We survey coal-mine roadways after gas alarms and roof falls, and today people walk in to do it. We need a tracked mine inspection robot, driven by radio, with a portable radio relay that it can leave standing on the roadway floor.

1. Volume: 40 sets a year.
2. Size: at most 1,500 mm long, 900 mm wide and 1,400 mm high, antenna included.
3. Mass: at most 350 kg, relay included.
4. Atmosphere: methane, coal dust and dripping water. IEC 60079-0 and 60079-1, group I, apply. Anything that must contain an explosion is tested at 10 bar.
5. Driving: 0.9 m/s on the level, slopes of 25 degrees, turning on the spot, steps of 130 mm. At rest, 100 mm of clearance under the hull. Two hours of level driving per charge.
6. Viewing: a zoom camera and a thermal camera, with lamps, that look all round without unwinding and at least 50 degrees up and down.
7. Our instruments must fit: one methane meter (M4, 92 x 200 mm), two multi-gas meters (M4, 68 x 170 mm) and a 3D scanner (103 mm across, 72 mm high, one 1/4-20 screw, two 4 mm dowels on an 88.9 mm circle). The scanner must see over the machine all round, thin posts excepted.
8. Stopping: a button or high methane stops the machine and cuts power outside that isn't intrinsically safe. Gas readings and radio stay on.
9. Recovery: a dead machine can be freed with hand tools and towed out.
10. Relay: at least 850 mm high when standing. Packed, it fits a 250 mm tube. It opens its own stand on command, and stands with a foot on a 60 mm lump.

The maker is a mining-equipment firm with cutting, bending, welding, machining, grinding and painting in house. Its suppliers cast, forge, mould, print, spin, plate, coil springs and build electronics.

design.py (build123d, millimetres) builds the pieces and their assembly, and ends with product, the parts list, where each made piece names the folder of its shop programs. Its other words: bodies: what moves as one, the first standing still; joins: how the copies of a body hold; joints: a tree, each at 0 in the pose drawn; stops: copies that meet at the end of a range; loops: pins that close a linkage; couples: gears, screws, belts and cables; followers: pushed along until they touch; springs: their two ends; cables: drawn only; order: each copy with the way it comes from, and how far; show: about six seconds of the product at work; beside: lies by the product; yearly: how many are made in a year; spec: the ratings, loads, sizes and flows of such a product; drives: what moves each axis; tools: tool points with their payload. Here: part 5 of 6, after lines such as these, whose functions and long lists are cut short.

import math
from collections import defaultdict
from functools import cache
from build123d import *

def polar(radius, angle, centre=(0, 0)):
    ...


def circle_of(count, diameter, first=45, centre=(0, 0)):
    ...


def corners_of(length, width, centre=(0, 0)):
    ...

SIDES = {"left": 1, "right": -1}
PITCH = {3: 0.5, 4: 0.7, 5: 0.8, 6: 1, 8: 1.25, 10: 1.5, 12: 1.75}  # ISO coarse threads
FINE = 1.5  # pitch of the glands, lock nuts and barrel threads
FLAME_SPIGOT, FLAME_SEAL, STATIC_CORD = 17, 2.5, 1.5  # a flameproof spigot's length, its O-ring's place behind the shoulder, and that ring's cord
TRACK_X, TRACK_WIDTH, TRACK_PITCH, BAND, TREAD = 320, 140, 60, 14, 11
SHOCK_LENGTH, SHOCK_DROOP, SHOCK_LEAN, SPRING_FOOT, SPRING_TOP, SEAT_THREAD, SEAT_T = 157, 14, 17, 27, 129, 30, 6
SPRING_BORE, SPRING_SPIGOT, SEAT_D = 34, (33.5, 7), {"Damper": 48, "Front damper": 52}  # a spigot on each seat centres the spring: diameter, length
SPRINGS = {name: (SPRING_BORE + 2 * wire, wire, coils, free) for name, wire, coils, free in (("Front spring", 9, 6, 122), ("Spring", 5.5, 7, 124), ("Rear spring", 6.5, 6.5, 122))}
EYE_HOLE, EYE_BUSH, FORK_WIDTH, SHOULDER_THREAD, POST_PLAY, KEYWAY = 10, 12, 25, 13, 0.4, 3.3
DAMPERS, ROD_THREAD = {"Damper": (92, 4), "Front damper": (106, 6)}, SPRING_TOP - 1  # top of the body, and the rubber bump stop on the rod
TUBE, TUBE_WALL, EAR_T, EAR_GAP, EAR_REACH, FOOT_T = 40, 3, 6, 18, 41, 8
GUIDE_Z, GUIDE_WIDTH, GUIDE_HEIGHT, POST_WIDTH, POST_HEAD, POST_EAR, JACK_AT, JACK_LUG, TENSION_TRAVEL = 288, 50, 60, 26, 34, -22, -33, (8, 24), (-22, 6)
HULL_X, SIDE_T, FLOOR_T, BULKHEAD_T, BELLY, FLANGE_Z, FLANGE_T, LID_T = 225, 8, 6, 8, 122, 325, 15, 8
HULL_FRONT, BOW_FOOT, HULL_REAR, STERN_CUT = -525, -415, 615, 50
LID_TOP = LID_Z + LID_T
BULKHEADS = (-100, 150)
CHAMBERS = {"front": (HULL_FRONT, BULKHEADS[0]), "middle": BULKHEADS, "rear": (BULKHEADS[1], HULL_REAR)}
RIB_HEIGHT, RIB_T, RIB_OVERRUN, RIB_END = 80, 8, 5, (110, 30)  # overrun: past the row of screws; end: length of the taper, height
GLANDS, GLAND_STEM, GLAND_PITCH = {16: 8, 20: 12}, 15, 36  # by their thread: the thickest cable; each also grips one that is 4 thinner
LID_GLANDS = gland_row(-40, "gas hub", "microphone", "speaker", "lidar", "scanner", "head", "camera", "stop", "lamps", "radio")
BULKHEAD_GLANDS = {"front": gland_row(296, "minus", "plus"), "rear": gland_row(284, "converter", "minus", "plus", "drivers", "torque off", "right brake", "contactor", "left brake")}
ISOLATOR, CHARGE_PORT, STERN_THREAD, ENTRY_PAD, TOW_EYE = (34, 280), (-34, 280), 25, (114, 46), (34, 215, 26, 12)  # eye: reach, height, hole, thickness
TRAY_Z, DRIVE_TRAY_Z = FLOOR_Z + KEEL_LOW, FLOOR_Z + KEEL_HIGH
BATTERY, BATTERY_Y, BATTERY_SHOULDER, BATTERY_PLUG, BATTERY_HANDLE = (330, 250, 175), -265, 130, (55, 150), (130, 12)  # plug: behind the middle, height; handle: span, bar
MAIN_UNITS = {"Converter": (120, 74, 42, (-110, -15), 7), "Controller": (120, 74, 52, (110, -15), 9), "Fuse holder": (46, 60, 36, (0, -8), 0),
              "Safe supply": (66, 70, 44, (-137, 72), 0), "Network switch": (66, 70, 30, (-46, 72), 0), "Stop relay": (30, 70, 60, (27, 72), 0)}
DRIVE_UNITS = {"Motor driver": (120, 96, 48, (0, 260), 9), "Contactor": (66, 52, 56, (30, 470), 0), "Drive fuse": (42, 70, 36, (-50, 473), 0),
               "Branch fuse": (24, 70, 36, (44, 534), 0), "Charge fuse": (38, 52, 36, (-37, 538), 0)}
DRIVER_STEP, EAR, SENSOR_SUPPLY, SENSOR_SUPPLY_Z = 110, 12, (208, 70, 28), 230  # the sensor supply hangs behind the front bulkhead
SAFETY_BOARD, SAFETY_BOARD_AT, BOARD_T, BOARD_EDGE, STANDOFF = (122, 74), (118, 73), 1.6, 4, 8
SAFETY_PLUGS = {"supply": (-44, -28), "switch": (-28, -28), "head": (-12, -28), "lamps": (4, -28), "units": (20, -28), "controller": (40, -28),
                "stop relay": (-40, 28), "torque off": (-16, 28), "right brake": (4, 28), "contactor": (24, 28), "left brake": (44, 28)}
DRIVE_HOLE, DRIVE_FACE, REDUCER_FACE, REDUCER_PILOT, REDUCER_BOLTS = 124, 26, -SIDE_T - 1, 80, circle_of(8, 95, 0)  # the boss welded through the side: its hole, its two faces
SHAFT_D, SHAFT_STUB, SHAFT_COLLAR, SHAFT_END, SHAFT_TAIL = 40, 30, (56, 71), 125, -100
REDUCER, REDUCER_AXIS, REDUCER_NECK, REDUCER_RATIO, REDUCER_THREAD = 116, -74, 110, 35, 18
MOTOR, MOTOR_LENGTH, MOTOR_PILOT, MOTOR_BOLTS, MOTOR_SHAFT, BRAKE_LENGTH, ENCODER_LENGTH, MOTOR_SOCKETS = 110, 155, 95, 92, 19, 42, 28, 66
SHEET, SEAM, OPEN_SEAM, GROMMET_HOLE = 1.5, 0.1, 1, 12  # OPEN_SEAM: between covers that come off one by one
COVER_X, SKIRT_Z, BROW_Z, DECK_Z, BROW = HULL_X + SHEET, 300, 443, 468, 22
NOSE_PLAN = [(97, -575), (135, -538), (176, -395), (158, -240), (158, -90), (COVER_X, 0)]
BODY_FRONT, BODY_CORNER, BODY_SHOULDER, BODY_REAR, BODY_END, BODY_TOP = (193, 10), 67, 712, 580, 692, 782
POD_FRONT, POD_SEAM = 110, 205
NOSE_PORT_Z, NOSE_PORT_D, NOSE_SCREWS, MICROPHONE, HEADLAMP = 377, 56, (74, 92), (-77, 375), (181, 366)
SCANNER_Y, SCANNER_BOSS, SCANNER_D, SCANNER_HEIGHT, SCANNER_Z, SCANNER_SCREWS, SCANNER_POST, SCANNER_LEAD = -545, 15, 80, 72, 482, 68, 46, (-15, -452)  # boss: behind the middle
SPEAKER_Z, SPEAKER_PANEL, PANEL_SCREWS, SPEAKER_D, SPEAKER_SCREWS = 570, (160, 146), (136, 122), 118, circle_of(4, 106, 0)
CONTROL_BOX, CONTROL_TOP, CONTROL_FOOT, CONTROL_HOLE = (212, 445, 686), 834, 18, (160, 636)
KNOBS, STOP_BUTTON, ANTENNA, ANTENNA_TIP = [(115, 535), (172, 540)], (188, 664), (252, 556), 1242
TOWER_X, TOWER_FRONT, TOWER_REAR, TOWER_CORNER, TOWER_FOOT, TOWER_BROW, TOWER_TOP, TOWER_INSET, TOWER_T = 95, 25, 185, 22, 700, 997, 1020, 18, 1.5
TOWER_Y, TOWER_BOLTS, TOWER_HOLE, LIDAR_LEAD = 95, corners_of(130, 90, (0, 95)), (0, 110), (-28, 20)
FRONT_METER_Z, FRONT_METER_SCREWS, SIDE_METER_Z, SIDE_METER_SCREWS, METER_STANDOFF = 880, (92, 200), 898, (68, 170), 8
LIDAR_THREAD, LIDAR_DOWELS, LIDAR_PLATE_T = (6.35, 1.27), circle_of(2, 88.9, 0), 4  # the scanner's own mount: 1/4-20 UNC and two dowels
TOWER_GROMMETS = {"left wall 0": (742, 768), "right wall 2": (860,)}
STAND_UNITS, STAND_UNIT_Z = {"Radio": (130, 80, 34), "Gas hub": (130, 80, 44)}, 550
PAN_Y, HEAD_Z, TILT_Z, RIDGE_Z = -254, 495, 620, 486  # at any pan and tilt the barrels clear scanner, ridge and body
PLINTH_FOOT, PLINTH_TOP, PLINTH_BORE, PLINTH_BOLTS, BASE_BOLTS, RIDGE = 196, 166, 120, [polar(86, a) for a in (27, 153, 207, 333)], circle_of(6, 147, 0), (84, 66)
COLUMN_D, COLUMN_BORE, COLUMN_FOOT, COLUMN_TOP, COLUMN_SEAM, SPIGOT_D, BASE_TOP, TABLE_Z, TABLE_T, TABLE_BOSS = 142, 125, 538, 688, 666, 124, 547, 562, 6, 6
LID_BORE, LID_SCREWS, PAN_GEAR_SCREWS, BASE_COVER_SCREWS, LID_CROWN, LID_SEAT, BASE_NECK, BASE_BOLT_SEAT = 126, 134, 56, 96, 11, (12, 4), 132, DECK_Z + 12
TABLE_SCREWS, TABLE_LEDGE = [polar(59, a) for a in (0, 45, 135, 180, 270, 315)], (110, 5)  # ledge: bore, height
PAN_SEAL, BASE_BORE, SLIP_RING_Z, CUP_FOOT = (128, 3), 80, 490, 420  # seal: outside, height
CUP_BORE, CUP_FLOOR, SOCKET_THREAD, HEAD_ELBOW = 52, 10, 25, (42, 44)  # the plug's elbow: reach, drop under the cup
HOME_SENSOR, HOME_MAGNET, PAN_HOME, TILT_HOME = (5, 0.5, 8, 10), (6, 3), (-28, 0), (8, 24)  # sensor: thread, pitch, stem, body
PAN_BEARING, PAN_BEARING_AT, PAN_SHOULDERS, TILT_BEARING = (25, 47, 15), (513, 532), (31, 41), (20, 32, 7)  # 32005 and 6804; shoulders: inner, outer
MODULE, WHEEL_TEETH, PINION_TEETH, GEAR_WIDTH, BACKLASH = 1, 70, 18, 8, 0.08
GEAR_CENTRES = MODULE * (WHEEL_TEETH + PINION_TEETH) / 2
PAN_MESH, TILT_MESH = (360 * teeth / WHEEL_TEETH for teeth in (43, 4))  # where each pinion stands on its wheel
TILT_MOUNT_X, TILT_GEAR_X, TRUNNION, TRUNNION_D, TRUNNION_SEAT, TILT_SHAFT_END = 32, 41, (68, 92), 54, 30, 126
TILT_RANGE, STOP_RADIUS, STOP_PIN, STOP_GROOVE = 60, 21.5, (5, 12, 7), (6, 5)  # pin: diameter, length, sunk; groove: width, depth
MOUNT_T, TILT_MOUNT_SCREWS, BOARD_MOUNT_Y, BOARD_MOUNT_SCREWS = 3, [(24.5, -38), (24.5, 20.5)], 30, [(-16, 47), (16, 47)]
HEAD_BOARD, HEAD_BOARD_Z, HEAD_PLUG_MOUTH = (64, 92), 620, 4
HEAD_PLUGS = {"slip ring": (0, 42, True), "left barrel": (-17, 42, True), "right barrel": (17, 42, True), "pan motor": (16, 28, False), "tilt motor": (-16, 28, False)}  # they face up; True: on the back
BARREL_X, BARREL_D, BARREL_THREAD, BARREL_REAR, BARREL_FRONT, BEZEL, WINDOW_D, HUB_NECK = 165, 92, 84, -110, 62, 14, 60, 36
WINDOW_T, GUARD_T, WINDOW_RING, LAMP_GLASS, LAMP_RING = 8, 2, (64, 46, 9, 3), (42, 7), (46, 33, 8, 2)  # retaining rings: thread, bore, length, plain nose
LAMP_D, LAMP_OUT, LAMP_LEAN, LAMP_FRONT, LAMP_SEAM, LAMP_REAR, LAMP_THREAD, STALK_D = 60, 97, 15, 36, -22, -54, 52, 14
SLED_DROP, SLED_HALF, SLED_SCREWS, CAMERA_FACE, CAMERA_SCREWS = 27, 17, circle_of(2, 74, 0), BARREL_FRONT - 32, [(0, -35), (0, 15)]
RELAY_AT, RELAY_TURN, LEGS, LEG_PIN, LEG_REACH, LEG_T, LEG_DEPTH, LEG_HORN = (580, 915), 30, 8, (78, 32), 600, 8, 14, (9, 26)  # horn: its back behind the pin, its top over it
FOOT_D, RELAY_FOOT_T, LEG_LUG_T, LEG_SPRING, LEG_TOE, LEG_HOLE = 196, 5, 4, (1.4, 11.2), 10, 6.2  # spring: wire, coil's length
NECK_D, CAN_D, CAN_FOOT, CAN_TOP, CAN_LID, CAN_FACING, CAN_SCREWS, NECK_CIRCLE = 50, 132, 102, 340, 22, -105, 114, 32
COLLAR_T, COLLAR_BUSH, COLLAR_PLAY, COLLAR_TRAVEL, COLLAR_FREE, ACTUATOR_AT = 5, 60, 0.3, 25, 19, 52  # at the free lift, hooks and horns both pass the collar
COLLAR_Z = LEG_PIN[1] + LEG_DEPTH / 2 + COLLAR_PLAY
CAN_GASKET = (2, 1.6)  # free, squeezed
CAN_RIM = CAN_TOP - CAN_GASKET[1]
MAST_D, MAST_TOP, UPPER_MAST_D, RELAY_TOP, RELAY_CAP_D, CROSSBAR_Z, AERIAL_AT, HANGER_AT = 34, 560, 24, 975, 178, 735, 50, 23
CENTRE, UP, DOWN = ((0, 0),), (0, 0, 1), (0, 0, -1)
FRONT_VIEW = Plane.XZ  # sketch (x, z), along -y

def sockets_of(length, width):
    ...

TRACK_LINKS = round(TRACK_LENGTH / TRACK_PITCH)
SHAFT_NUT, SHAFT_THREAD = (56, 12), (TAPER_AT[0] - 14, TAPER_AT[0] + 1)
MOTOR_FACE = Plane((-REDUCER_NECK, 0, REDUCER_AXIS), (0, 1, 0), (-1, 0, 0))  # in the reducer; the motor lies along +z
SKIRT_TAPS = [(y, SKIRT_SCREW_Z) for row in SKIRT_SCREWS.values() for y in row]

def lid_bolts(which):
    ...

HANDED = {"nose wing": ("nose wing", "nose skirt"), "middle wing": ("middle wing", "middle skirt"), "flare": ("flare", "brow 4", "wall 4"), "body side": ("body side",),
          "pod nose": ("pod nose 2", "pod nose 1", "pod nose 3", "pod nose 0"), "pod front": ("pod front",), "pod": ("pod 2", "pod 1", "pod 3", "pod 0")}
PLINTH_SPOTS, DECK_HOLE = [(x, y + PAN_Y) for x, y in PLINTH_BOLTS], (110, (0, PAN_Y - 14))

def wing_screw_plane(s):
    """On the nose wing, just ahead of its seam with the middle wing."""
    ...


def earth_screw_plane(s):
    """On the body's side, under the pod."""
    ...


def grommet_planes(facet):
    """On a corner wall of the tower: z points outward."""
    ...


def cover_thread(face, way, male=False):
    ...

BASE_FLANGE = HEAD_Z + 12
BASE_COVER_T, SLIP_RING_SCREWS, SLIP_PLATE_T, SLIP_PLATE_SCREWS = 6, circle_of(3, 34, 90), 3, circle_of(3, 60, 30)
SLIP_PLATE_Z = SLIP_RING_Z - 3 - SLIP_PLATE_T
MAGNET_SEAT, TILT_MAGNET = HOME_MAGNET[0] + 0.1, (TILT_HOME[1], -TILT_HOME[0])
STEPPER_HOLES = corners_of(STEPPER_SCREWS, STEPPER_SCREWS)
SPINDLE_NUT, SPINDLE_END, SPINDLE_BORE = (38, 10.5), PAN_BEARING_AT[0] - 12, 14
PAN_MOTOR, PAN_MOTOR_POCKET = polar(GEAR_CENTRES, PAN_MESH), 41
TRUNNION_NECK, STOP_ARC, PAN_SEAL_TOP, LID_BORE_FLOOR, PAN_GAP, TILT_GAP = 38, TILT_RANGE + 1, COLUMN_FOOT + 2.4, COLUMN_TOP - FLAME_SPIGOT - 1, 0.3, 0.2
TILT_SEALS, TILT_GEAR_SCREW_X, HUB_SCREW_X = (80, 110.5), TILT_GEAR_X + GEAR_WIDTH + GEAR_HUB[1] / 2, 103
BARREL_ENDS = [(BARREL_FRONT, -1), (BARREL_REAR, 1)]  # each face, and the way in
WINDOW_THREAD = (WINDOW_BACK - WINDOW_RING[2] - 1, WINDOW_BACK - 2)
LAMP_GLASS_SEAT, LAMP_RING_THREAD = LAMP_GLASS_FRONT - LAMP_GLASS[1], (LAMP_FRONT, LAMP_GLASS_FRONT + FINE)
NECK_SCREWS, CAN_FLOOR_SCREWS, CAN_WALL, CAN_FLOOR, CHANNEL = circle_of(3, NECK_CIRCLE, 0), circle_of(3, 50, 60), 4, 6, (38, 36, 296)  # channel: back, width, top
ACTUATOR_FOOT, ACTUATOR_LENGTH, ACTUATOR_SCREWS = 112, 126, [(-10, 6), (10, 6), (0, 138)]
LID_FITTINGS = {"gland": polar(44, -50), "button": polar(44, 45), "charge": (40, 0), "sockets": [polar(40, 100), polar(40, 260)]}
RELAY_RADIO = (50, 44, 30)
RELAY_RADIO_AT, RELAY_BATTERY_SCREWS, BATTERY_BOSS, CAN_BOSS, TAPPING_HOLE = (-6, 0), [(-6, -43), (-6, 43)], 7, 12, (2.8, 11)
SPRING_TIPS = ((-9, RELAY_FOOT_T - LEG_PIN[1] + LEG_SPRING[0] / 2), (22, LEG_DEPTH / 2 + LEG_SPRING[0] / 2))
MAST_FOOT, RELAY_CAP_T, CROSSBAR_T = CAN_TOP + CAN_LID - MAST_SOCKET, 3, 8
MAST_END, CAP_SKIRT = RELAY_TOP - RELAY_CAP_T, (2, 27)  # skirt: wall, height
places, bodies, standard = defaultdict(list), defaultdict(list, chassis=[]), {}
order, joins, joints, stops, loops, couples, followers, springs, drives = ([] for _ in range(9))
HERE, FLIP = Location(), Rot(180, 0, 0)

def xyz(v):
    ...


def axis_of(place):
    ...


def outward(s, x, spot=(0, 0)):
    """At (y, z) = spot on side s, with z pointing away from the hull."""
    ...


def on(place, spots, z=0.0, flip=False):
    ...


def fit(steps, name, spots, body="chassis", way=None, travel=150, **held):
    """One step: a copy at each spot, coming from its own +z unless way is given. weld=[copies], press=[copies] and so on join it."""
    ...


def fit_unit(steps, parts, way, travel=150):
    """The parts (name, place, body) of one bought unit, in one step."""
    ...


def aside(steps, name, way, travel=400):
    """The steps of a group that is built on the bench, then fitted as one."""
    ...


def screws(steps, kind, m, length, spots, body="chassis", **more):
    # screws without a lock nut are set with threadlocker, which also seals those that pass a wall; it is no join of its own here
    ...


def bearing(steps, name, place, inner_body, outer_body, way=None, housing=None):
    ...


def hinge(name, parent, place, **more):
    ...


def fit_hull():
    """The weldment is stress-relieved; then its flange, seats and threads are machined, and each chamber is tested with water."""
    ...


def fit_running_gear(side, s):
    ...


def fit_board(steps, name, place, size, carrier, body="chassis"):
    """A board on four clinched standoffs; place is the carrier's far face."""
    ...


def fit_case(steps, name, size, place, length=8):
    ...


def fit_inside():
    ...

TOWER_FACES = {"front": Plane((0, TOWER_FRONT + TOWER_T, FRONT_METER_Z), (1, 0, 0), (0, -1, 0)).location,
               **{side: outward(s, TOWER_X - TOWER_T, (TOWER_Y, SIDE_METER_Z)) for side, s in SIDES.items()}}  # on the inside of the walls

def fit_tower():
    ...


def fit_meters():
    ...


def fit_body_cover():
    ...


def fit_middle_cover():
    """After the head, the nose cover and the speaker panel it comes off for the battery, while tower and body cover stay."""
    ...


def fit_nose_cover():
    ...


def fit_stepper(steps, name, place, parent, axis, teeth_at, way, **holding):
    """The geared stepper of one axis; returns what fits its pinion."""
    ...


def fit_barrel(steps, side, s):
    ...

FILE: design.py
def fit_head():
    head, at, table = aside(order, "head", ((0, -20, 0), (0, 0, 400))), Pos(0, PAN_Y), TABLE_Z + TABLE_T
    level = lambda z: at * Pos(0, 0, z)
    base = fit(head, "Pan base", at)
    bearing(head, "Pan bearing", level(PAN_BEARING_AT[0]), "pan", "chassis", DOWN, base)
    fit(head, "Pan spacer", level(PAN_BEARING_AT[0] + PAN_BEARING[2]), "pan")
    bearing(head, "Pan bearing", level(PAN_BEARING_AT[1]), "pan", "chassis", UP, base)
    wheel = fit(head, "Pan gear", level(BASE_TOP))
    screws(head, "Sunk screw", 4, 16, on(at, circle_of(4, PAN_GEAR_SCREWS), BASE_TOP + GEAR_WIDTH))
    fit(head, "Home magnet", at * Pos(*PAN_HOME, BASE_TOP + GEAR_WIDTH - HOME_MAGNET[1]), glue=[wheel])
    turret = aside(head, "column", UP, 100)
    column = fit(turret, "Column", at, "pan")
    across = lambda s: Plane((0, PAN_Y, TILT_Z), (0, 0, 1), (s, 0, 0)).location
    trunnions = {s: fit(turret, "Trunnion", across(s), "pan", weld=[column]) for s in SIDES.values()}
    fit(turret, "Pan seal", level(PAN_SEAL_TOP) * FLIP, "pan", press=[column])
    bench = aside(turret, "turntable", UP, 220)
    fit(bench, "Turntable", at, "pan")
    fit(bench, "Home sensor", at * Pos(*PAN_HOME, table), "pan")
    face = at * Plane((*PAN_MOTOR, table), (*polar(-1, PAN_MESH), 0), DOWN).location
    fit_pinion = fit_stepper(bench, "Stepper", (face, face * Rot(0, 0, 180 / PINION_TEETH)), "pan", "pan", table - BASE_TOP - GEAR_WIDTH, UP, brake=True)
    screws(bench, "Sunk screw", 3, 12, on(face, STEPPER_HOLES, TABLE_T), "pan", travel=80)
    couples.append({"follows": "pan pinion", "drive": "pan", "ratio": WHEEL_TEETH / PINION_TEETH, "between": [fit_pinion(), wheel]})
    mount = fit(bench, "Board mount", at, "pan")
    screws(bench, "Button screw", 4, 8, on(at, BOARD_MOUNT_SCREWS, table + SHEET), "pan", travel=150)
    fit_board(bench, "Head board", Plane((0, PAN_Y + BOARD_MOUNT_Y, HEAD_BOARD_Z), (-1, 0, 0), (0, 1, 0)).location, HEAD_BOARD, mount, "pan")
    screws(turret, "Cap screw", 3, 10, on(at, TABLE_SCREWS, table), "pan", travel=150)
    for s in SIDES.values():
        bearing(turret, "Tilt bearing", across(s) * Pos(0, 0, TRUNNION[1] - TILT_BEARING[2]), "tilt", "pan", housing=trunnions[s])
    bench = aside(turret, "tilt gear", UP, 150)
    wheel = fit(bench, "Tilt gear", across(1) * Pos(0, 0, TILT_GEAR_X), "tilt")
    fit(bench, "Home magnet", across(1) * Pos(*TILT_MAGNET, TILT_GEAR_X), "tilt", (-1, 0, 0), glue=[wheel])
    bench = aside(turret, "tilt shaft", (1, 0, 0), 260)
    fit(bench, "Tilt shaft", across(1), "tilt")
    for s in SIDES.values():
        fit(bench, "Tilt seal", [across(s) * Pos(0, 0, x) for x in TILT_SEALS], "tilt")
    screws(turret, "Set screw", 5, 8, Pos(TILT_GEAR_SCREW_X, PAN_Y, TILT_Z + TILT_BEARING[0] / 2 - 1.01 + 8), "tilt", travel=100)
    fit(head, "Spindle nut", level(PAN_BEARING_AT[0]) * FLIP, "pan")
    bench, under = aside(head, "slip ring", DOWN, 100), level(SLIP_RING_Z)
    fit(bench, "Base cover", at)
    fit(bench, "Base seal", level(HEAD_Z + FLAME_SEAL))
    fit_unit(bench, [(name, level(CUP_FOOT) * FLIP, "chassis") for name in ("Head socket", "Head plug")], DOWN)
    plate = aside(bench, "slip ring plate", UP, 100)
    fit(plate, "Slip ring plate", level(SLIP_PLATE_Z))
    fit_unit(plate, [("Slip ring case", under, "chassis"), ("Slip ring rotor", under, "pan")], UP)
    screws(plate, "Button screw", 4, 8, on(under, SLIP_RING_SCREWS), travel=60)
    screws(bench, "Button screw", 3, 8, on(at, SLIP_PLATE_SCREWS, SLIP_PLATE_Z + SLIP_PLATE_T), travel=60)
    screws(head, "Cap screw", 5, 16, on(at, circle_of(4, BASE_COVER_SCREWS), HEAD_Z - BASE_COVER_T, flip=True))
    for side, s in SIDES.items():
        fit_barrel(head, side, s)
    bench = aside(head, "tilt motor", ((0, *polar(3, 90 + TILT_MESH)), (0, 0, 150)))  # after the leads of slip ring and barrels are drawn up and plugged
    fit(bench, "Tilt motor mount", at, "pan")
    fit(bench, "Home sensor", across(1) * Pos(*TILT_MAGNET, TILT_MOUNT_X) * FLIP, "pan")
    face = across(1) * Pos(*polar(GEAR_CENTRES, TILT_MESH), TILT_MOUNT_X)
    fit_pinion = fit_stepper(bench, "Worm drive", (face, face * Rot(0, 0, TILT_MESH + 180 + 180 / PINION_TEETH)), "pan", "tilt", TILT_GEAR_X - TILT_MOUNT_X, (-1, 0, 0))
    screws(bench, "Button screw", 3, 8, on(face, STEPPER_HOLES, MOUNT_T), "pan")
    couples.append({"follows": "tilt pinion", "drive": "tilt", "ratio": -WHEEL_TEETH / PINION_TEETH, "between": [fit_pinion(), wheel]})
    screws(head, "Button screw", 4, 8, on(at, TILT_MOUNT_SCREWS, table + MOUNT_T), "pan", travel=150)
    bench = aside(head, "column lid", UP, 100)
    fit(bench, "Column lid", level(COLUMN_TOP), "pan")
    fit(bench, "Column seal", level(COLUMN_TOP - FLAME_SEAL), "pan", DOWN)
    screws(head, "Cap screw", 4, 12, on(at, circle_of(4, LID_SCREWS), COLUMN_TOP + LID_SEAT[1]), "pan")
    fit(head, "Plinth", at, way=DOWN)
    for spot in BASE_BOLTS:
        fit(head, "Lock nut M6", at * Pos(*spot, BASE_FLANGE), way=tuple(Vector(*spot).normalized()))
    screws(head, "Cap screw", 6, 35, on(at, BASE_BOLTS, BASE_BOLT_SEAT, flip=True))
    screws(order, "Cap screw", 6, 20, on(HERE, PLINTH_SPOTS, DECK_Z + 8), travel=300)
    hinge("pan", "chassis", level(BASE_TOP))
    hinge("tilt", "pan", across(1), range=[-TILT_RANGE, TILT_RANGE])


RELAY = Pos(*RELAY_AT) * Rot(0, 0, RELAY_TURN)
CANISTER = RELAY * Rot(0, 0, CAN_FACING)
LEG_FOLD = 90


def fit_relay():
    bench = aside(order, "relay", (0, 1, 0), 600)
    foot = fit(bench, "Relay foot", RELAY)
    pins = [RELAY * Rot(0, 0, 360 * k / LEGS) * Plane((LEG_PIN[0], 0, LEG_PIN[1]), (1, 0, 0), (0, -1, 0)).location for k in range(LEGS)]
    near, far = -LEG_T / 2 - 0.2, LEG_T / 2 + LEG_SPRING[1] + 0.4
    for z in (near - LEG_LUG_T / 2, far + LEG_LUG_T / 2):
        fit(bench, "Leg lug", [pin * Pos(0, 0, z) for pin in pins], way=UP, weld=[foot])
    upper = aside(bench, "canister", UP, 200)
    can = fit(upper, "Canister", CANISTER)
    fit(upper, "Insert M4", on(CANISTER, circle_of(4, CAN_SCREWS, 0), CAN_RIM), press=[can])  # knurled, and melted in hot
    fit(upper, "Relay neck", CANISTER, way=DOWN)
    screws(upper, "Sunk screw", 5, 16, on(CANISTER, CAN_FLOOR_SCREWS, CAN_FOOT + CAN_FLOOR), travel=280)
    ram, face = CANISTER * Pos(ACTUATOR_AT, 0, ACTUATOR_FOOT), CANISTER * Plane((CHANNEL[0], 0, 0), (0, 1, 0), (1, 0, 0)).location
    case, piston = fit_unit(upper, [("Actuator case", ram, "chassis"), ("Actuator rod", ram, "release")], axis_of(face))
    fit(upper, "Tapping screw", on(face, [(y, ACTUATOR_FOOT + z) for y, z in ACTUATOR_SCREWS], 3), travel=60)
    fit(upper, "Relay button", face * Pos(0, CHANNEL[2] - 22))
    fit(upper, "Thin nut M16", face * Pos(0, CHANNEL[2] - 22, -CAN_WALL) * FLIP, way=(tuple(Vector(axis_of(face)) * -20), (0, 0, 120)))
    slider = aside(upper, "release collar", DOWN, 150)
    fit(slider, "Collar bush", CANISTER * Pos(0, 0, COLLAR_Z), "release", DOWN, press=[fit(slider, "Release collar", CANISTER * Pos(0, 0, COLLAR_Z), "release")])
    screws(upper, "Sunk screw", 4, 12, ram * Pos(0, 0, COLLAR_Z - ACTUATOR_FOOT) * FLIP, "release", travel=80)
    screws(bench, "Sunk screw", 5, 16, on(CANISTER, NECK_SCREWS, flip=True))
    for k, pin in enumerate(pins):
        name = f"leg {k + 1}"
        away = ((0, 0, 30), tuple(pin.x_axis.direction * 150))
        leg = fit(bench, "Relay leg", pin, name, away)
        coil = pin * Pos(0, 0, LEG_T / 2 + 0.2)
        spring = fit(bench, "Leg spring", coil, way=away)
        screws(bench, "Cap screw", 6, 35, pin * Pos(0, 0, far + LEG_LUG_T), way=(tuple(Vector(axis_of(pin)) * 36), (0, 0, 100)))
        fit(bench, "Lock nut M6", pin * Pos(0, 0, near - LEG_LUG_T) * FLIP, way=(tuple(Vector(axis_of(pin)) * -12), (0, 0, 100)))
        hinge(name, "chassis", pin, range=[0, LEG_FOLD], after={"release": COLLAR_FREE})
        stops.append({"joint": name, "at": 0, "between": [leg, foot]})
        springs.append({"copy": spring, "from": ["chassis", xyz((coil * Pos(*SPRING_TIPS[0], LEG_SPRING[1])).position)], "to": [name, xyz((pin * Pos(*SPRING_TIPS[1], 0)).position)]})
    fit(bench, "Relay battery", CANISTER * Pos(0, 0, CAN_FOOT + CAN_FLOOR), travel=280)
    fit(bench, "Tapping screw", on(CANISTER, RELAY_BATTERY_SCREWS, CAN_FOOT + CAN_FLOOR + BATTERY_BOSS + 3), travel=280)
    fit(bench, "Canister gasket", CANISTER * Pos(0, 0, CAN_RIM + CAN_GASKET[1] / 2))
    mast, top = aside(bench, "mast", UP, 100), CANISTER * Pos(0, 0, CAN_TOP)
    lid = fit(mast, "Canister lid", top)
    radio = top * Pos(RELAY_RADIO_AT) * FLIP
    fit_case(mast, "Relay radio", RELAY_RADIO, radio, 10)
    fit(mast, "Gland M16", top * Pos(*LID_FITTINGS["gland"], CAN_LID))
    fit(mast, "Relay button", top * Pos(*LID_FITTINGS["button"], CAN_LID))
    fit(mast, "Relay charging socket", top * Pos(*LID_FITTINGS["charge"], CAN_LID))
    fit(mast, "Aerial socket", on(top, LID_FITTINGS["sockets"], CAN_LID))
    screws(bench, "Cap screw", 4, 25, on(top, circle_of(4, CAN_SCREWS, 0), CAN_LID - 4), travel=40)
    lower = fit(bench, "Lower mast", RELAY * Pos(0, 0, MAST_FOOT), glue=[lid])
    collar = fit(bench, "Mast collar", RELAY * Pos(0, 0, MAST_TOP + 20), glue=[lower])
    fit(bench, "Mast plug", RELAY * Pos(0, 0, MAST_END), glue=[fit(bench, "Upper mast", RELAY * Pos(0, 0, MAST_TOP), glue=[collar])])
    cage, across = aside(bench, "aerials", UP, 260), CANISTER * Rot(0, 0, 90)
    fit(cage, "Crossbar", across * Pos(0, 0, CROSSBAR_Z))
    fit(cage, "Relay aerial", on(across, circle_of(2, 2 * AERIAL_AT, 0), CROSSBAR_Z + CROSSBAR_T))
    hangers = circle_of(2, 2 * HANGER_AT, 0)
    fit(cage, "Hanger", on(across, hangers, CROSSBAR_Z + CROSSBAR_T))
    screws(cage, "Button screw", 4, 16, on(across, hangers, CROSSBAR_Z, flip=True))
    crown = aside(cage, "relay cap", UP, 100)
    fit(crown, "Cap skirt", across * Pos(0, 0, MAST_END - CAP_SKIRT[1]), way=DOWN, weld=[fit(crown, "Relay cap", across * Pos(0, 0, MAST_END))])
    screws(cage, "Sunk screw", 4, 12, on(across, hangers, RELAY_TOP))
    screws(bench, "Button screw", 6, 12, across * Pos(0, 0, RELAY_TOP))
    joints.append({"name": "release", "type": "slide", "on": "chassis", "moves": "release", "at": xyz(ram.position), "axis": UP, "range": [0, COLLAR_TRAVEL]})
    drives.append({"joint": "release", "by": [case, piston], "rated": 100, "peak": 300, "speed": 5})  # up, it holds the hooks; it draws off them with 20 N, waits at the free lift while the legs fall open, and goes down behind their horns


def fit_robot():
    fit_hull()
    for side, s in SIDES.items():
        fit_running_gear(side, s)
    fit_inside()
    fit_tower()
    fit_body_cover()
    fit_middle_cover()
    fit_nose_cover()
    for s in SIDES.values():
        screws(order, "Button screw", 5, 10, [outward(s, COVER_X, spot) for spot in SKIRT_TAPS], travel=200)
        screws(order, "Button screw", 5, 8, wing_screw_plane(s).location, travel=100)
    fit_meters()
    fit_head()
    fit_relay()


fit_robot()

STEEL, PLATE_STEEL, SHEET_STEEL, SHAFT_STEEL, STAINLESS, ALUMINIUM, BRONZE = "mild steel S235", "structural steel S355", "steel DC01", "steel C45", "stainless steel 304", "aluminium 6061-T6", "phosphor bronze"
YELLOW, GREY, LIGHT_GREY, NICKEL, POLISHED, BLACK = "#f7d809 paint", "#8d959c paint", "#b4bdc9 paint", "nickel", "chrome", "#17181a plastic"


def made(material, finish, *names, **more):
    return {name: {"folder": name.lower().replace(" ", "_"), "material": material, "finish": finish, **more} for name in names}


def bought(name, *parts, **more):
    """Each part is (piece, finish, material, grams) or (piece, finish, material, grams, threads)."""
    return {piece: {"bought": name, "finish": finish, "material": material, "grams": grams, **({"threads": threads[0]} if threads else {}), **more} for piece, finish, material, grams, *threads in parts}


def thread(d, z0, z1, spots=CENTRE, on=Plane.XY, male=False, pitch=None):
    return [{"male": male, "d": d, "pitch": pitch or PITCH.get(d, FINE), "from": xyz(on.from_local_coords((*spot, z0))), "to": xyz(on.from_local_coords((*spot, z1)))} for spot in spots]


def stem(d, length):
    return thread(d, 0, -length, male=True)


def damper(kind):
    stroke = SHOCK_DROOP + ROD_THREAD - sum(DAMPERS[kind])
    return bought(f"coil-over shock absorber {SHOCK_LENGTH + SHOCK_DROOP} x {stroke} with rebound buffer and bushed eye, without spring", (f"{kind} body", "black paint", "steel", 210), (f"{kind} buffer", "black rubber", "rubber", 8),
                  (f"{kind} rod", "blackened steel", "steel", 130, thread(SEAT_THREAD, ROD_THREAD, SPRING_TOP + 8, male=True)))


def shoulder_screw(name, shoulder):
    return bought(f"shoulder screw ISO 7379 {EYE_HOLE} x {shoulder}, hardened and ground", (name, "blackened steel", "steel", 32, thread(8, -shoulder, -shoulder - SHOULDER_THREAD, male=True)))


def rings(name, catalogue, grams):
    return bought(catalogue, (f"{name} inner ring", "steel", "bearing steel 100Cr6", round(0.4 * grams)), (f"{name} outer ring", "steel", "bearing steel 100Cr6", round(0.6 * grams)))


PIECES = {
    **made(PLATE_STEEL, GREY, "Hull floor", "Hull side", "Front bulkhead", "Rear bulkhead", "Hull flange", "Front lid", "Middle lid", "Rear lid", "Lid rib", "Front lid rib", "Tower leg", "Tower brace", "Skirt boss",
           "Keel rib", "Pivot pad", "Bracket pad", "Guide pad", "Entry pad", "Tow eye", "Cartridge boss"),
    **made(STEEL, GREY, "Weld boss", "Head pillar"),
    **made(STEEL, "zinc steel", "Main tray", "Tilt motor mount", "Board mount", "Camera sled", "Slip ring plate"),
    **made(STEEL, NICKEL, "Wheel cap", "Roller cap", "Pivot cap", "Pivot washer", "End plate"),
    **made(STEEL, NICKEL, "Post guide", threads=thread(8, -JACK_LUG[1], -JACK_LUG[0], [(JACK_AT, 0)], FRONT_VIEW)),
    **made(PLATE_STEEL, NICKEL, "Swing arm", "Rocker", "Tension post", "Bracket foot", "Bracket tube", "Bracket gusset", "Outer ear", "Inner ear", "Guide foot", "Guide tube"),
    **made(SHAFT_STEEL, NICKEL, "Road wheel", "Idler", "Roller", "Pivot hub", "Pivot pin", "Sprocket hub", "Cartridge"),
    **made("alloy steel 42CrMo4", "blackened steel", "Wheel axle", "Roller axle", "Drive shaft"),
    **made("wear steel 450 HB", NICKEL, "Sprocket"),
    **made(BRONZE, BRONZE, "Pivot bush", "Tow bush", "Pan gear", "Tilt gear", "Collar bush"),
    **made("spring steel", "black paint", *SPRINGS),
    **made(SHAFT_STEEL, "blackened steel", "Spring seat", "Front spring seat", threads=thread(SEAT_THREAD, -SPRING_SPIGOT[1], SEAT_T)),
    **made(SHAFT_STEEL, "blackened steel", "Pinion", "Shaft spacer"),
    **made(PLATE_STEEL, "blackened steel", "Pilot"),
    **made(SHEET_STEEL, YELLOW, "Nose front", "Nose deck", "Middle deck", "Body front", "Body top", "Body back", "Roof", "Roof recess", "Hatch", "Pod strap", *[f"{side.title()} {piece}" for piece in HANDED for side in SIDES]),
    **made(STEEL, YELLOW, "Scanner boss", "Scanner plate"),
    **made(SHEET_STEEL, LIGHT_GREY, "Ridge", "Speaker panel", "Control box", "Tower front", "Tower back", "Tower roof", "Lidar hat", "Scanner hat"),
    **made(STEEL, LIGHT_GREY, "Tower floor", "Lidar plate", "Plinth"),
    **made("rubber CR", "black rubber", "Hatch gasket", "Canister gasket"),
    **made(STAINLESS, STAINLESS, "Lidar post", "Scanner post", "Base cover", "Pan spacer", "Turntable", "Tilt shaft", "Window guard", "Relay foot", "Leg lug", "Relay leg", "Release collar", "Hanger"),
    **made(STAINLESS, POLISHED, "Hatch handle", "Pan base", "Column", "Trunnion", "Column lid", "Barrel hub", "Lamp stalk", "Sun shade", "Shade rail"),
    **made(STAINLESS, POLISHED, "Left barrel", "Right barrel", threads=[t for end in BARREL_ENDS for t in thread(BARREL_THREAD, *cover_thread(*end))]),
    **made(STAINLESS, STAINLESS, "Bezel", threads=thread(BARREL_THREAD, *cover_thread(BARREL_FRONT, -1, True), male=True) + thread(WINDOW_RING[0], *WINDOW_THREAD)),
    **made(STAINLESS, POLISHED, "Barrel cap", threads=thread(BARREL_THREAD, *cover_thread(BARREL_REAR, 1, True), male=True)),
    **made(STAINLESS, POLISHED, "Lamp body", threads=thread(LAMP_THREAD, *cover_thread(LAMP_SEAM, -1, True), male=True) + thread(LAMP_RING[0], *LAMP_RING_THREAD)),
    **made("brass C360", "black paint", "Lamp back", threads=thread(LAMP_THREAD, *cover_thread(LAMP_SEAM, -1))),
    **made(STEEL, "blackened steel", "Window ring", threads=thread(WINDOW_RING[0], *WINDOW_RING[2:], male=True)),
    **made(STAINLESS, STAINLESS, "Lamp ring", threads=thread(LAMP_RING[0], *LAMP_RING[2:], male=True)),
    **made(ALUMINIUM, ALUMINIUM, "Drive tray", "Lamp carrier"),  # light metal only inside the enclosures, as IEC 60079-0 asks for group I
    **made(STAINLESS, STAINLESS, "Lower mast", "Upper mast", "Mast plug", "Relay cap", "Cap skirt"),
    **made(STEEL, NICKEL, "Relay neck"),
    **made(STEEL, "black paint", "Canister lid", "Mast collar"),
    **made("PA12", "black paint", "Canister"),
    **made("brass C260", "brass", "Crossbar"),
    **made("FR4", "green plastic", "Safety board", "Head board"),
    **bought(f"rubber track {TRACK_WIDTH} x {TRACK_PITCH} x {TRACK_LINKS}, steel cord, flame-retardant and antistatic", ("Track", "#353537 rubber", "rubber", 10700)),
    **damper("Damper"), **damper("Front damper"), **shoulder_screw("Lower shock pin", FORK_WIDTH), **shoulder_screw("Upper shock pin", EAR_GAP + 2 * EAR_T),
    **bought("wrapped plain bush 10 x 12 x 12, PTFE-lined", ("Eye bush", BRONZE, "sintered bronze", 3)),
    **bought("grease nipple DIN 71412 A M6", ("Grease nipple", "zinc steel", "steel", 3, stem(6, 5))), **bought("V-ring seal VA-38 NBR", ("V-ring", "black rubber", "rubber NBR", 3)),
    **rings("Wheel bearing", "double-row ball bearing 3004-2RS 20 x 42 x 16", 90), **rings("Roller bearing", "double-row ball bearing 3002-2RS 15 x 32 x 13", 42),
    **rings("Taper bearing", "taper roller bearing 32008 40 x 68 x 19", 270),
    **rings("Pan bearing", "taper roller bearing 32005 25 x 47 x 15", 115), **{f"Tilt bearing {ring} ring": {"bought": "BEARING 6804"} for ring in ("inner", "outer")},
    **bought("radial lip seal 50 x 68 x 8 NBR", ("Lip seal", "black rubber", "rubber NBR", 20)),
    **bought("self-locking bearing nut with nylon insert GUK M40x1.5", ("Shaft nut", "zinc steel", "steel", 95, thread(SHAFT_D, 0, SHAFT_NUT[1]))),
    **bought("self-locking bearing nut with nylon insert GUK M25x1.5", ("Spindle nut", "zinc steel", "steel", 40, thread(PAN_BEARING[0], 0, SPINDLE_NUT[1]))),
    **bought("parallel key DIN 6885 A 12 x 8 x 45", ("Sprocket key", "steel", "steel", 32)), **bought("parallel key DIN 6885 A 8 x 7 x 60", ("Reducer key", "steel", "steel", 26)),
    **bought(f"right-angle planetary gearbox {REDUCER_RATIO}:1, 320 N m, hollow shaft 30", ("Reducer output", "steel", "steel", 1100), ("Reducer input", "steel", "steel", 400),
             ("Reducer case", "#2f5f9e paint", "cast iron", 4800, thread(8, REDUCER_FACE, REDUCER_FACE - REDUCER_THREAD, REDUCER_BOLTS) + thread(8, 0, -16, corners_of(MOTOR_BOLTS, MOTOR_BOLTS), MOTOR_FACE))),
    **bought("brushless servo motor 48 V 1500 W 3000 rpm, with 24 V spring brake and incremental encoder", ("Motor stator", "black paint", "steel", 3850), ("Motor rotor", "steel", "steel", 1550),
             ("Motor brake", "zinc steel", "steel", 850), ("Motor encoder", "red plastic", "PA6", 120)),
    **bought("LiFePO4 battery 48 V 60 Ah, potted, with protection board, thermistors, two handles and a 175 A plug", ("Battery", "#27476e paint", "steel", 27000)),
    **bought("brushless servo driver 48 V 40 A, 75 A peak, CAN, with safe torque off", ("Motor driver", "black paint", "aluminium", 620)),
    **bought("DC contactor 200 A with precharge, 24 V coil", ("Contactor", "dark grey plastic", "PBT-GF30", 430)),
    **bought("DC converter 48 V to 24 V 300 W", ("Converter", "aluminium", "aluminium", 480)),
    **bought("fanless controller 24 V 15 W with inertial unit, CAN, RS485, audio, a relay output and two Ethernet ports", ("Controller", "dark grey paint", "aluminium", 560)),
    **bought("fuse holder with 100 A fuse 80 V", ("Fuse holder", "red plastic", "PBT-GF30", 90)),
    **bought("fuse holder with 10 A fuse 80 V and a through terminal for the minus", ("Branch fuse", "red plastic", "PBT-GF30", 55)),
    **bought("fuse block with two 50 A fuses 80 V and a minus bar", ("Drive fuse", "red plastic", "PBT-GF30", 130)),
    **bought("fuse holder with 25 A fuse 80 V and 40 A blocking diode 200 V, on an insulated metal base", ("Charge fuse", "red plastic", "PBT-GF30", 110)),
    **bought("two-channel safety relay 24 V with intrinsically safe inputs, a local and a remote monitored reset, and two force-guided 6 A paths", ("Stop relay", "yellow plastic", "PA6", 220)),
    **bought("intrinsically safe supply 2 x 12 V 1.5 A with barriers for Ethernet, RS485 and audio", ("Safe supply", "#2d7fd0 plastic", "PA6", 260)),
    **bought("intrinsically safe supply [Ex ia] I, 24 V to 4 x 12 V 1.2 A, with barriers for three Ethernet links", ("Sensor supply", "#2d7fd0 plastic", "PA6", 480)),
    **bought("Ethernet switch 24 V 3 W, 8 ports with 24 V feed and an RS485 port", ("Network switch", "grey paint", "steel", 240)),
    **bought("intrinsically safe mesh radio 12 V 6 W", ("Radio", "grey paint", "aluminium", 450)),
    **bought("intrinsically safe sensor hub 12 V 2 W, RS485", ("Gas hub", "#2d7fd0 plastic", "PA6", 380)),
    **bought("flameproof battery isolator switch 125 A, with panel seal", ("Isolator", "red plastic", "PA6", 240, stem(STERN_THREAD, GLAND_STEM))),
    **bought("flameproof charging socket 48 V 20 A, with fuse, cap and panel seal", ("Charging socket", "brass", "brass", 260, stem(STERN_THREAD, GLAND_STEM))),
    **bought("flameproof (Ex d) cable gland M20x1.5 with O-ring, for cables of 8 to 12", ("Gland M20", "nickel", "brass", 55, stem(20, GLAND_STEM))),
    **bought("flameproof (Ex d) cable gland M16x1.5 with O-ring, for cables of 4 to 8", ("Gland M16", "nickel", "brass", 38, stem(16, GLAND_STEM))),
    **{name: spec for which in CHAMBERS for name, spec in bought(f"O-ring, 3 mm NBR cord, for the {which} lid", (f"{which.title()} lid cord", "black rubber", "rubber NBR", 13)).items()},
    **bought("intrinsically safe mine headlamp (Ex ia I), LED 12 V 5 W", ("Headlamp", POLISHED, STAINLESS, 150, stem(16, 14)), ("Headlamp glass", "clear", "glass", 6)),

    **bought("intrinsically safe wide-angle mine camera (Ex ia I) 12 V 3 W", ("Driving camera", BLACK, STAINLESS, 650, thread(5, 0, -8, corners_of(*NOSE_SCREWS)))),
    **bought("rubber grommet 6 x 12", ("Grommet", "black rubber", "rubber", 1.5)),
    **bought("microphone, intrinsically safe", ("Microphone", STAINLESS, STAINLESS, 14)),
    **bought("loudspeaker 8 ohm 5 W, intrinsically safe", ("Speaker", BLACK, "steel", 420, thread(4, 0, -6, SPEAKER_SCREWS))),
    **bought("selector switch 16 mm", ("Selector", STAINLESS, STAINLESS, 45, stem(16, 30))),
    **bought("emergency stop switch 16 mm, latching, two break contacts", ("Stop button", "red plastic", "PA6", 30, stem(16, 30))),
    **bought("whip antenna 1.4 GHz with spring base and N socket", ("Antenna", "#2a2b2e plastic", "PA6", 190, stem(16, 18))),
    **bought("T-handle screw M5", ("Hatch latch", POLISHED, "zinc", 45, stem(5, 12))), **bought("hexagon spacer stud M5 x 22", ("Hat stud", STAINLESS, STAINLESS, 16, stem(5, 12))),
    **bought("intrinsically safe 2D laser scanner (Ex ia I, op is) 12 V 4 W, antistatic case", ("Scanner", BLACK, "PC", 400)),
    **bought("intrinsically safe 16-line 3D laser scanner (Ex ia I, op is) 12 V 8 W", ("Lidar", "#d3d5da paint", STAINLESS, 1200, thread(LIDAR_THREAD[0], 0, 9, pitch=LIDAR_THREAD[1])), ("Lidar window", "#4fb4cf plastic", "PC", 40)),
    **bought("socket cap screw 1/4-20 UNC x 1/2", ("Lidar screw", "blackened steel", "steel", 6, thread(LIDAR_THREAD[0], 0, -12.7, male=True, pitch=LIDAR_THREAD[1]))),
    **bought("intrinsically safe mine methane sensor 12 V 1 W with display and alarm", ("Methane meter", "#3b3c40 plastic", "ABS", 850), ("Methane display", "#8c1018 plastic", "PC", 8), ("Meter sounder", "#aeb4bd plastic", "ABS", 5), ("Alarm lamp", "#d01820 plastic", "PC", 5)),
    **bought("intrinsically safe mine multi-gas sensor 12 V 1 W (CO, CO2, O2, temperature, humidity, pressure)", ("Air meter", STAINLESS, STAINLESS, 1350), ("Air display", "#8d959c plastic", "PC", 6), ("Meter light", "#a01018 plastic", "PC", 0.1)),
    **bought("stepper motor NEMA 11, 1 A, with keyed 51:1 planetary gearhead 4 N m, encoder and 24 V spring brake 0.06 N m", ("Stepper case", "black paint", "steel", 400, thread(3, 0, -8, STEPPER_HOLES)), ("Stepper shaft", "steel", "steel", 7)),
    **bought("stepper motor NEMA 14, 1 A, with encoder and keyed self-locking 50:1 worm gearbox 3.5 N m", ("Worm drive case", "black paint", "steel", 420, thread(3, 0, -8, STEPPER_HOLES)), ("Worm drive shaft", "steel", "steel", 7)),
    **bought("flameproof (Ex d I) connector, 14 ways 5 A: potted M25x1.5 socket with O-ring and keyed header, elbow plug with locked nut", ("Head socket", "nickel", "brass", 110, stem(SOCKET_THREAD, GLAND_STEM)), ("Head plug", "nickel", "brass", 190)),
    **bought("Hall switch 5 V, M5x0.5", ("Home sensor", STAINLESS, STAINLESS, 4, thread(HOME_SENSOR[0], 0, -HOME_SENSOR[2], male=True, pitch=HOME_SENSOR[1]))),
    **bought("spring-energised PTFE rotary seal 124 x 128 x 3", ("Pan seal", "dark grey plastic", "PTFE", 4)),
    **bought("capsule slip ring 22 mm, 14 ways 2 A, for two Ethernet links", ("Slip ring case", BLACK, "PA6", 25), ("Slip ring rotor", BLACK, "PA6", 8)),
    **bought("zoom network camera 12 V 5 W, video and control by Ethernet", ("Zoom camera", BLACK, "aluminium", 300, thread(4, SLED_DROP, SLED_DROP - 8, CAMERA_SCREWS, FRONT_VIEW))),
    **bought("thermal network camera 12 V 2 W, video and control by Ethernet", ("Thermal camera", BLACK, "aluminium", 220, thread(4, SLED_DROP, SLED_DROP - 8, CAMERA_SCREWS, FRONT_VIEW))),
    **bought("toughened glass window 60 x 8", ("Camera window", "clear", "glass", 57)), **bought("germanium window 60 x 6", ("Germanium window", "#23252b plastic", "glass", 90)),
    **bought("toughened glass window 42 x 7", ("Lamp glass", "clear", "glass", 24)), **bought("LED lamp module 24 V 3 W with driver and reflector", ("Lamp module", POLISHED, "aluminium", 40, stem(6, 8))),
    **bought("torsion spring 1.4 x 8, 7 coils, stainless, wound up 20 degrees as it sits and 110 (0.34 N m) when the leg is folded", ("Leg spring", STAINLESS, "stainless spring steel 301", 2)),
    **bought(f"intrinsically safe micro linear actuator (Ex ia I) 12 V 6 W 300 N, self-locking, stroke {COLLAR_TRAVEL}", ("Actuator case", STAINLESS, STAINLESS, 220), ("Actuator rod", "steel", "steel", 25, thread(4, COLLAR_Z + COLLAR_T - ACTUATOR_FOOT, COLLAR_Z + COLLAR_T - ACTUATOR_FOOT + 10))),
    **bought("intrinsically safe LiFePO4 battery (Ex ia I) 12 V 8 Ah, potted with its fuse, two 1.5 A limiters, protection board and thermistor", ("Relay battery", "#2d7fd0 plastic", "PVC", 800)),
    **bought("intrinsically safe mesh radio node (Ex ia I) 12 V 2 W with antenna isolators and release output", ("Relay radio", "grey paint", "aluminium", 110)),
    **bought("sealed push button switch 16 mm", ("Relay button", "#2358c4 plastic", "PA6", 10, stem(16, 14))),
    **bought("sealed charging socket 16 mm, 12 V 3 A, with blocking diodes and cap", ("Relay charging socket", STAINLESS, STAINLESS, 22, stem(16, 14))),
    **bought("coaxial bulkhead socket M8", ("Aerial socket", "brass", "brass", 9, stem(8, 8))), **bought("rod antenna 1.4 GHz", ("Relay aerial", "#e3e6f2 plastic", "PC", 45, stem(8, 10))),
    **{name: {"bought": size} for name, size in {
        "Thin nut M16": "ISO4035 M16x1.5", "Thin nut M12": "ISO4035 M12x1.5", "Lock nut M8": "ISO7040 M8", "Lock nut M6": "ISO7040 M6", "Lock nut M5": "ISO7040 M5", "Clinch nut": "CLINCH M5", "Standoff M3": "STANDOFF M3x8",
        "Standoff M4": "STANDOFF M4x8", "Insert M4": "INSERT M4x8", "Tapping screw": "TAPPING 3.5x13", "Base seal": "ORING 77x1.5", "Home magnet": "MAGNET 6x3", "Tilt seal": "ORING 17.5x1.5",
        "Cartridge seal": "ORING 109x1.5", "Barrel seal": "ORING 81.5x1.5", "Lamp seal": "ORING 49.5x1.5", "Column seal": "ORING 123x1.5", "Stop pin": "ISO2338 5x12", "Lidar dowel": "ISO2338 4x10",
        "Lock nut M3": "ISO10511 M3", "Hat buffer": "FOOT 40x24"}.items()},
    **standard}


# ---------------------------------------------------------------- cables
def lead(d, finish, *stations, body="chassis"):
    """A station is a point, (point, direction) or (point, direction, body); a bare point takes its direction from its neighbours."""
    stations = [s if isinstance(s[0], (tuple, list)) else (s, None) for s in stations]
    points, through = [Vector(*s[0]) for s in stations], []
    for k, (_, way, *carrier) in enumerate(stations):
        way = Vector(*way) if way else sum(((b - a).normalized() for a, b in zip(points[max(k - 1, 0):k + 1], points[max(k - 1, 0) + 1:k + 2])), Vector())
        through.append([carrier[0] if carrier else body, xyz(points[k]), xyz(way.normalized())])
    return {"d": d, "finish": finish, "through": through}


def mouth(place, spot, z):
    """Where a cable leaves a socket that faces +z."""
    return xyz((place * Pos(*spot, z)).position), axis_of(place)


def into(station):
    return station[0], [-c for c in station[1]], *station[2:]


def socket(name, k, copy=0):
    size = (MAIN_UNITS | DRIVE_UNITS | STAND_UNITS | {"Sensor supply": SENSOR_SUPPLY, "Relay radio": RELAY_RADIO})[name]
    return mouth(places[name][copy], sockets_of(*size[:2])[k], size[2] - 2)


def board_plug(name):
    return mouth(places["Safety board"][0], SAFETY_PLUGS[name], BOARD_T)


def head_plug(name):
    x, y, back = HEAD_PLUGS[name]
    return mouth(places["Head board"][0], (x, y + HEAD_PLUG_MOUTH), -2 if back else BOARD_T + 2)[0], UP


def motor_plug(name, copy, z):
    return mouth(places[name][copy] * FRONT_VIEW.location * FLIP, (0, -z), MOTOR_SOCKETS - 2)


def lid_gland(name):
    return [((*LID_GLANDS[name][1], z), UP) for z in (LID_TOP - GLAND_STEM, LID_TOP + 26)]


def bulkhead_gland(name, which="rear"):
    (x, z), face = BULKHEAD_GLANDS[which][name][1], BULKHEADS[which == "rear"] + BULKHEAD_T / 2
    return [((x, face + y, z), REAR) for y in (-GLAND_STEM, 26)]


def arch(d, finish, start, end, top):
    """Between two sockets that face up."""
    way = (end[0][0] - start[0][0], end[0][1] - start[0][1], 0)
    return lead(d, finish, start, ((start[0][0] + way[0] / 2, start[0][1] + way[1] / 2, top), way), into(end))


FRONT, REAR, LEFT, RIGHT = (0, -1, 0), (0, 1, 0), (1, 0, 0), (-1, 0, 0)
POWER, SIGNAL, SAFE, DARK, EARTH = "orange rubber", "grey plastic", "#1f8fe8 plastic", "black rubber", "green plastic"


def power_cables():
    stern_y, plug_y, plug_z = HULL_REAR - 45, BATTERY_Y + BATTERY_PLUG[0], TRAY_Z + BATTERY_PLUG[1]
    stern = lambda spot, dx, dz: ((spot[0] + dx, stern_y, spot[1] + dz), FRONT)
    yield lead(10, POWER, ((16, plug_y, plug_z), REAR), *bulkhead_gland("plus", "front"), into(socket("Fuse holder", 1)))
    yield lead(10, POWER, socket("Fuse holder", 0), ((-20, 40, 274), (-0.3, 1, 0.7)), *bulkhead_gland("plus"), ((-20, 330, 312), (0.3, 1, 0)), ((24, 480, 306), (0.2, 1, -0.2)), into(stern(ISOLATOR, 2, 5)))
    yield lead(10, DARK, ((-16, plug_y, plug_z), REAR), *bulkhead_gland("minus", "front"), ((-52, 50, 304), (-0.7, 1, 0)), *bulkhead_gland("minus"), ((-76, 300, 284), REAR), ((-48, 450, 296), (0.2, 1, 0)), into(socket("Drive fuse", 1)))
    yield lead(10, POWER, stern(ISOLATOR, 0, -5), into(socket("Contactor", 2)))
    yield arch(10, POWER, socket("Contactor", 0), socket("Drive fuse", 2), 270)
    yield lead(6, POWER, stern(CHARGE_PORT, 0, -4), into(socket("Charge fuse", 1)))
    yield lead(6, POWER, socket("Charge fuse", 0), ((-20, 536, 256), (0.7, -0.6, 0.4)), ((12, 532, 274), (1, 0.5, 0.4)), into(stern(ISOLATOR, -7, 2)))
    yield lead(6, DARK, stern(CHARGE_PORT, -4, 4), into(socket("Drive fuse", 0)))
    yield arch(6, POWER, socket("Contactor", 2), socket("Branch fuse", 0), 260)
    yield arch(6, DARK, socket("Drive fuse", 3), socket("Branch fuse", 2), 250)
    yield lead(7, POWER, socket("Branch fuse", 1), ((66, 470, 300), (0, -1, 0.4)), ((-40, 310, 326), (-1, -1, 0)), *map(into, bulkhead_gland("converter")[::-1]), ((-98, 50, 262), (0.3, -1, -0.5)), into(socket("Converter", 3)))


def drive_cables():
    yield lead(6, SIGNAL, board_plug("contactor"), ((112, 100, 244), (-0.6, 0, 1)), *bulkhead_gland("contactor"), ((84, 330, 280), REAR), ((44, 452, 272), (-0.4, 1, 0)), into(socket("Contactor", 1)))
    yield lead(5, SIGNAL, board_plug("torque off"), ((44, 108, 252), (-1, 0, 1)), *bulkhead_gland("torque off"), ((34, 360, 276), (0.2, 1, 0)), into(socket("Motor driver", 4, 1)))
    yield lead(6, SIGNAL, socket("Controller", 0), ((36, 44, 284), (-0.6, 1, 0.2)), *bulkhead_gland("drivers"), ((-22, 260, 268), (0, 1, -0.3)), into(socket("Motor driver", 1)))
    yield arch(4, SIGNAL, socket("Motor driver", 0), socket("Motor driver", 3, 1), 256)
    for k, (side, s) in enumerate(SIDES.items()):
        outer, brake = lambda n: socket("Motor driver", 2 + s * n, k), motor_plug("Motor brake", k, BRAKE_LENGTH / 2)
        yield arch(11, POWER, socket("Drive fuse", 5 - k), outer(0), 292 - 26 * k)
        yield arch(12, POWER, outer(2), motor_plug("Motor stator", k, MOTOR_LENGTH - 16), 330)
        yield arch(5, SIGNAL, outer(1), motor_plug("Motor encoder", k, ENCODER_LENGTH / 2), 318)
        over = [((142, 223, 306), (0.3, 1, 0))] if s > 0 else [((10, 224, 322), RIGHT), ((-116, 241, 326), (-1, 0.3, 0))]
        yield lead(5, SIGNAL, board_plug(f"{side} brake"), ((110 + 32 * s, 104, 248), (-0.6, 0, 1)), *bulkhead_gland(f"{side} brake"), *over, into(brake))


def tray_cables():
    for start, end, top in [(socket("Converter", 4), board_plug("supply"), 250), (socket("Converter", 0), socket("Safe supply", 3), 232), (board_plug("switch"), socket("Network switch", 2), 250),
                            (board_plug("head"), socket("Network switch", 8), 240), (board_plug("units"), socket("Controller", 3), 232), (board_plug("controller"), socket("Controller", 4), 232),
                            (board_plug("stop relay"), socket("Stop relay", 0), 244), (socket("Controller", 1), socket("Network switch", 1), 264), (socket("Controller", 2), socket("Safe supply", 1), 274)]:
        yield arch(4, SIGNAL, start, end, top)
    yield arch(4, SAFE, socket("Safe supply", 5), socket("Stop relay", 1), 258)
    yield arch(4, SIGNAL, socket("Controller", 4), socket("Stop relay", 0), 268)  # the remote reset
    yield lead(6, SIGNAL, socket("Network switch", 7), ((-40, 20, 250), FRONT), into(socket("Sensor supply", 4)))
    yield lead(4, SIGNAL, board_plug("lamps"), ((100, 20, 252), (-1, -0.8, 0)), into(socket("Sensor supply", 3)))


def cover_cables():
    """Each leaves the hull through a gland of its own in the middle lid."""
    low, over_rib, nose_y, lamp_y = LID_TOP + 62, LID_TOP + RIB_HEIGHT + 16, NOSE_PLAN[0][1], NOSE_PLAN[1][1] + 14
    rise = lambda name, start: [start, *lid_gland(name)]
    yield lead(7, SAFE, *rise("gas hub", socket("Safe supply", 6)), (-176, 10, 424), (-206, 60, 456), into(socket("Gas hub", 0 if socket("Gas hub", 0)[0][2] < STAND_UNIT_Z else 4)))
    yield lead(4, SAFE, *rise("microphone", socket("Safe supply", 7)), ((-116, -90, low - 10), FRONT), ((-108, -400, low - 20), FRONT), ((MICROPHONE[0], nose_y + 14, MICROPHONE[1]), FRONT))
    yield lead(5, SAFE, *rise("speaker", socket("Safe supply", 8)), ((-76, 6, over_rib), (0.4, 1, 0.5)), ((-8, 86, 536), UP), ((0, BODY_FRONT[1] + 52, SPEAKER_Z), FRONT))
    yield lead(6, SAFE, *rise("lidar", socket("Sensor supply", 7)), ((-50, 6, over_rib), (0, 1, 0.5)), ((-48, 74, 560), (0, 0.2, 1)),
               ((LIDAR_LEAD[0], TOWER_Y + LIDAR_LEAD[1], TOWER_FOOT), UP), ((LIDAR_LEAD[0], TOWER_Y + LIDAR_LEAD[1], TOWER_TOP), UP))
    plug = (SCANNER_LEAD[0], SCANNER_Y + SCANNER_D / 2 + 10, SCANNER_Z + 14)
    yield lead(6, DARK, *rise("scanner", socket("Sensor supply", 6)), ((-28, -90, low), FRONT), ((-28, -390, low), FRONT), ((*SCANNER_LEAD, DECK_Z - 8), UP), ((*SCANNER_LEAD, DECK_Z + 4), UP), (plug, FRONT))
    elbow, loop = (0, PAN_Y - HEAD_ELBOW[0], CUP_FOOT - HEAD_ELBOW[1]), LID_TOP + 16  # the loop lets the head be lifted until a hand reaches its plug
    yield lead(10, DARK, *rise("head", socket("Network switch", 8)), ((16, -78, low), FRONT), ((34, PAN_Y + 30, loop), FRONT), ((34, PAN_Y - 140, loop), FRONT), ((0, PAN_Y - 174, loop), RIGHT), ((-34, PAN_Y - 140, loop), REAR), (elbow, REAR))
    yield lead(6, SAFE, *rise("camera", socket("Sensor supply", 1)), ((38, -86, low - 6), (-0.2, -1, 0)), ((30, -400, low - 14), FRONT), ((0, nose_y + SHEET + 34, NOSE_PORT_Z), FRONT))
    yield lead(5, SAFE, *rise("lamps", socket("Sensor supply", 0)), ((116, -90, low - 10), FRONT), ((112, -360, low - 20), FRONT), (150, -460, HEADLAMP[1] + 6), ((HEADLAMP[0], lamp_y, HEADLAMP[1]), FRONT))
    yield lead(5, SAFE, ((HEADLAMP[0] - 4, lamp_y, HEADLAMP[1]), REAR), ((140, lamp_y + 32, HEADLAMP[1] + 16), (-1, 0, 0.4)), ((0, lamp_y + 32, low - 4), RIGHT),
               ((-140, lamp_y + 32, HEADLAMP[1] + 16), (-1, 0, -0.4)), ((-HEADLAMP[0], lamp_y, HEADLAMP[1]), FRONT))
    under = lambda spot: (*spot, CONTROL_TOP - 30)
    yield lead(7, SAFE, *rise("stop", socket("Stop relay", 2)), ((76, 10, over_rib), (-0.3, 1, 0.1)), ((50, 120, over_rib + 4), REAR), (110, 500, 600), ((*CONTROL_HOLE, BODY_TOP - 50), UP),
               ((CONTROL_HOLE[0] + 8, CONTROL_HOLE[1] + 8, BODY_TOP - 6), (0.4, 0.4, 1)), (under(STOP_BUTTON), (0.6, 0.6, 1)))
    for start, end in ((STOP_BUTTON, KNOBS[1]), (KNOBS[1], KNOBS[0])):
        yield lead(2, SAFE, (under(start), DOWN), (((start[0] + end[0]) / 2, (start[1] + end[1]) / 2, BODY_TOP + 6), (end[0] - start[0], end[1] - start[1], 0)), (under(end), UP))
    for s in SIDES.values():  # the covers are bonded to the hull, so that they hold no static charge
        stud, bolt = earth_screw_plane(s).offset(-10), min(lid_bolts("rear"), key=lambda spot: math.dist(spot, (s * 140, POD_SEAM)))
        yield lead(3, EARTH, (xyz(stud.origin), (-s, 0, 0)), ((*bolt, LID_TOP + 8), DOWN))
    radio = sorted((socket("Radio", k) for k in range(5)), key=lambda station: station[0][2])
    yield lead(7, SAFE, socket("Safe supply", 2), ((-70, 92, 318), (1, -0.1, 0)), ((60, 50, 308), (1, -0.5, -0.2)), ((132, -10, 282), (1, -1, 0)), *lid_gland("radio"), (176, 10, 424), (200, 60, 456), into(radio[0]))
    yield lead(5, DARK, radio[4], (210, 200, 620), (240, 480, 680), ((*ANTENNA, BODY_TOP - 18), UP))


def meter_cables():
    """From the gas hub up inside the tower, and out through its grommets."""
    hub = sorted((socket("Gas hub", k) for k in range(5)), key=lambda station: station[0][2])
    low, high, rear = (plane.location for facet in TOWER_GROMMETS for plane in grommet_planes(facet))
    meter = lambda face, *spot: xyz((TOWER_FACES[face] * Pos(0, 0, METER_STANDOFF) * Pos(*spot)).position)
    outside = [(low, [((112, -2, 772), (0.3, -0.3, 1)), ((116, -7, 830), UP), (meter("front", 88, -27, 26), RIGHT)]),
               (high, [((116, 14, 800), (0.3, 0, 1)), ((134, 0, 906), (0.2, -0.1, 1)), (meter("left", -64, 40, 38), REAR)]),
               (rear, [((-124, 200, 900), (-0.4, 0, 1)), (meter("right", -64, 40, 38), FRONT)])]
    for k, (grommet, rest) in enumerate(outside):
        yield lead(6, SAFE, hub[2 + k], ((-200 + 6 * k, 150, 600 + 12 * k), (0.1, 1, 0.3)), ((-100, 172, 620 + 12 * k), LEFT), ((14 - 10 * k, 110 + 20 * k, TOWER_FOOT), UP),
                   mouth(grommet, (0, 0), -8), mouth(grommet, (0, 0), 8), *rest)
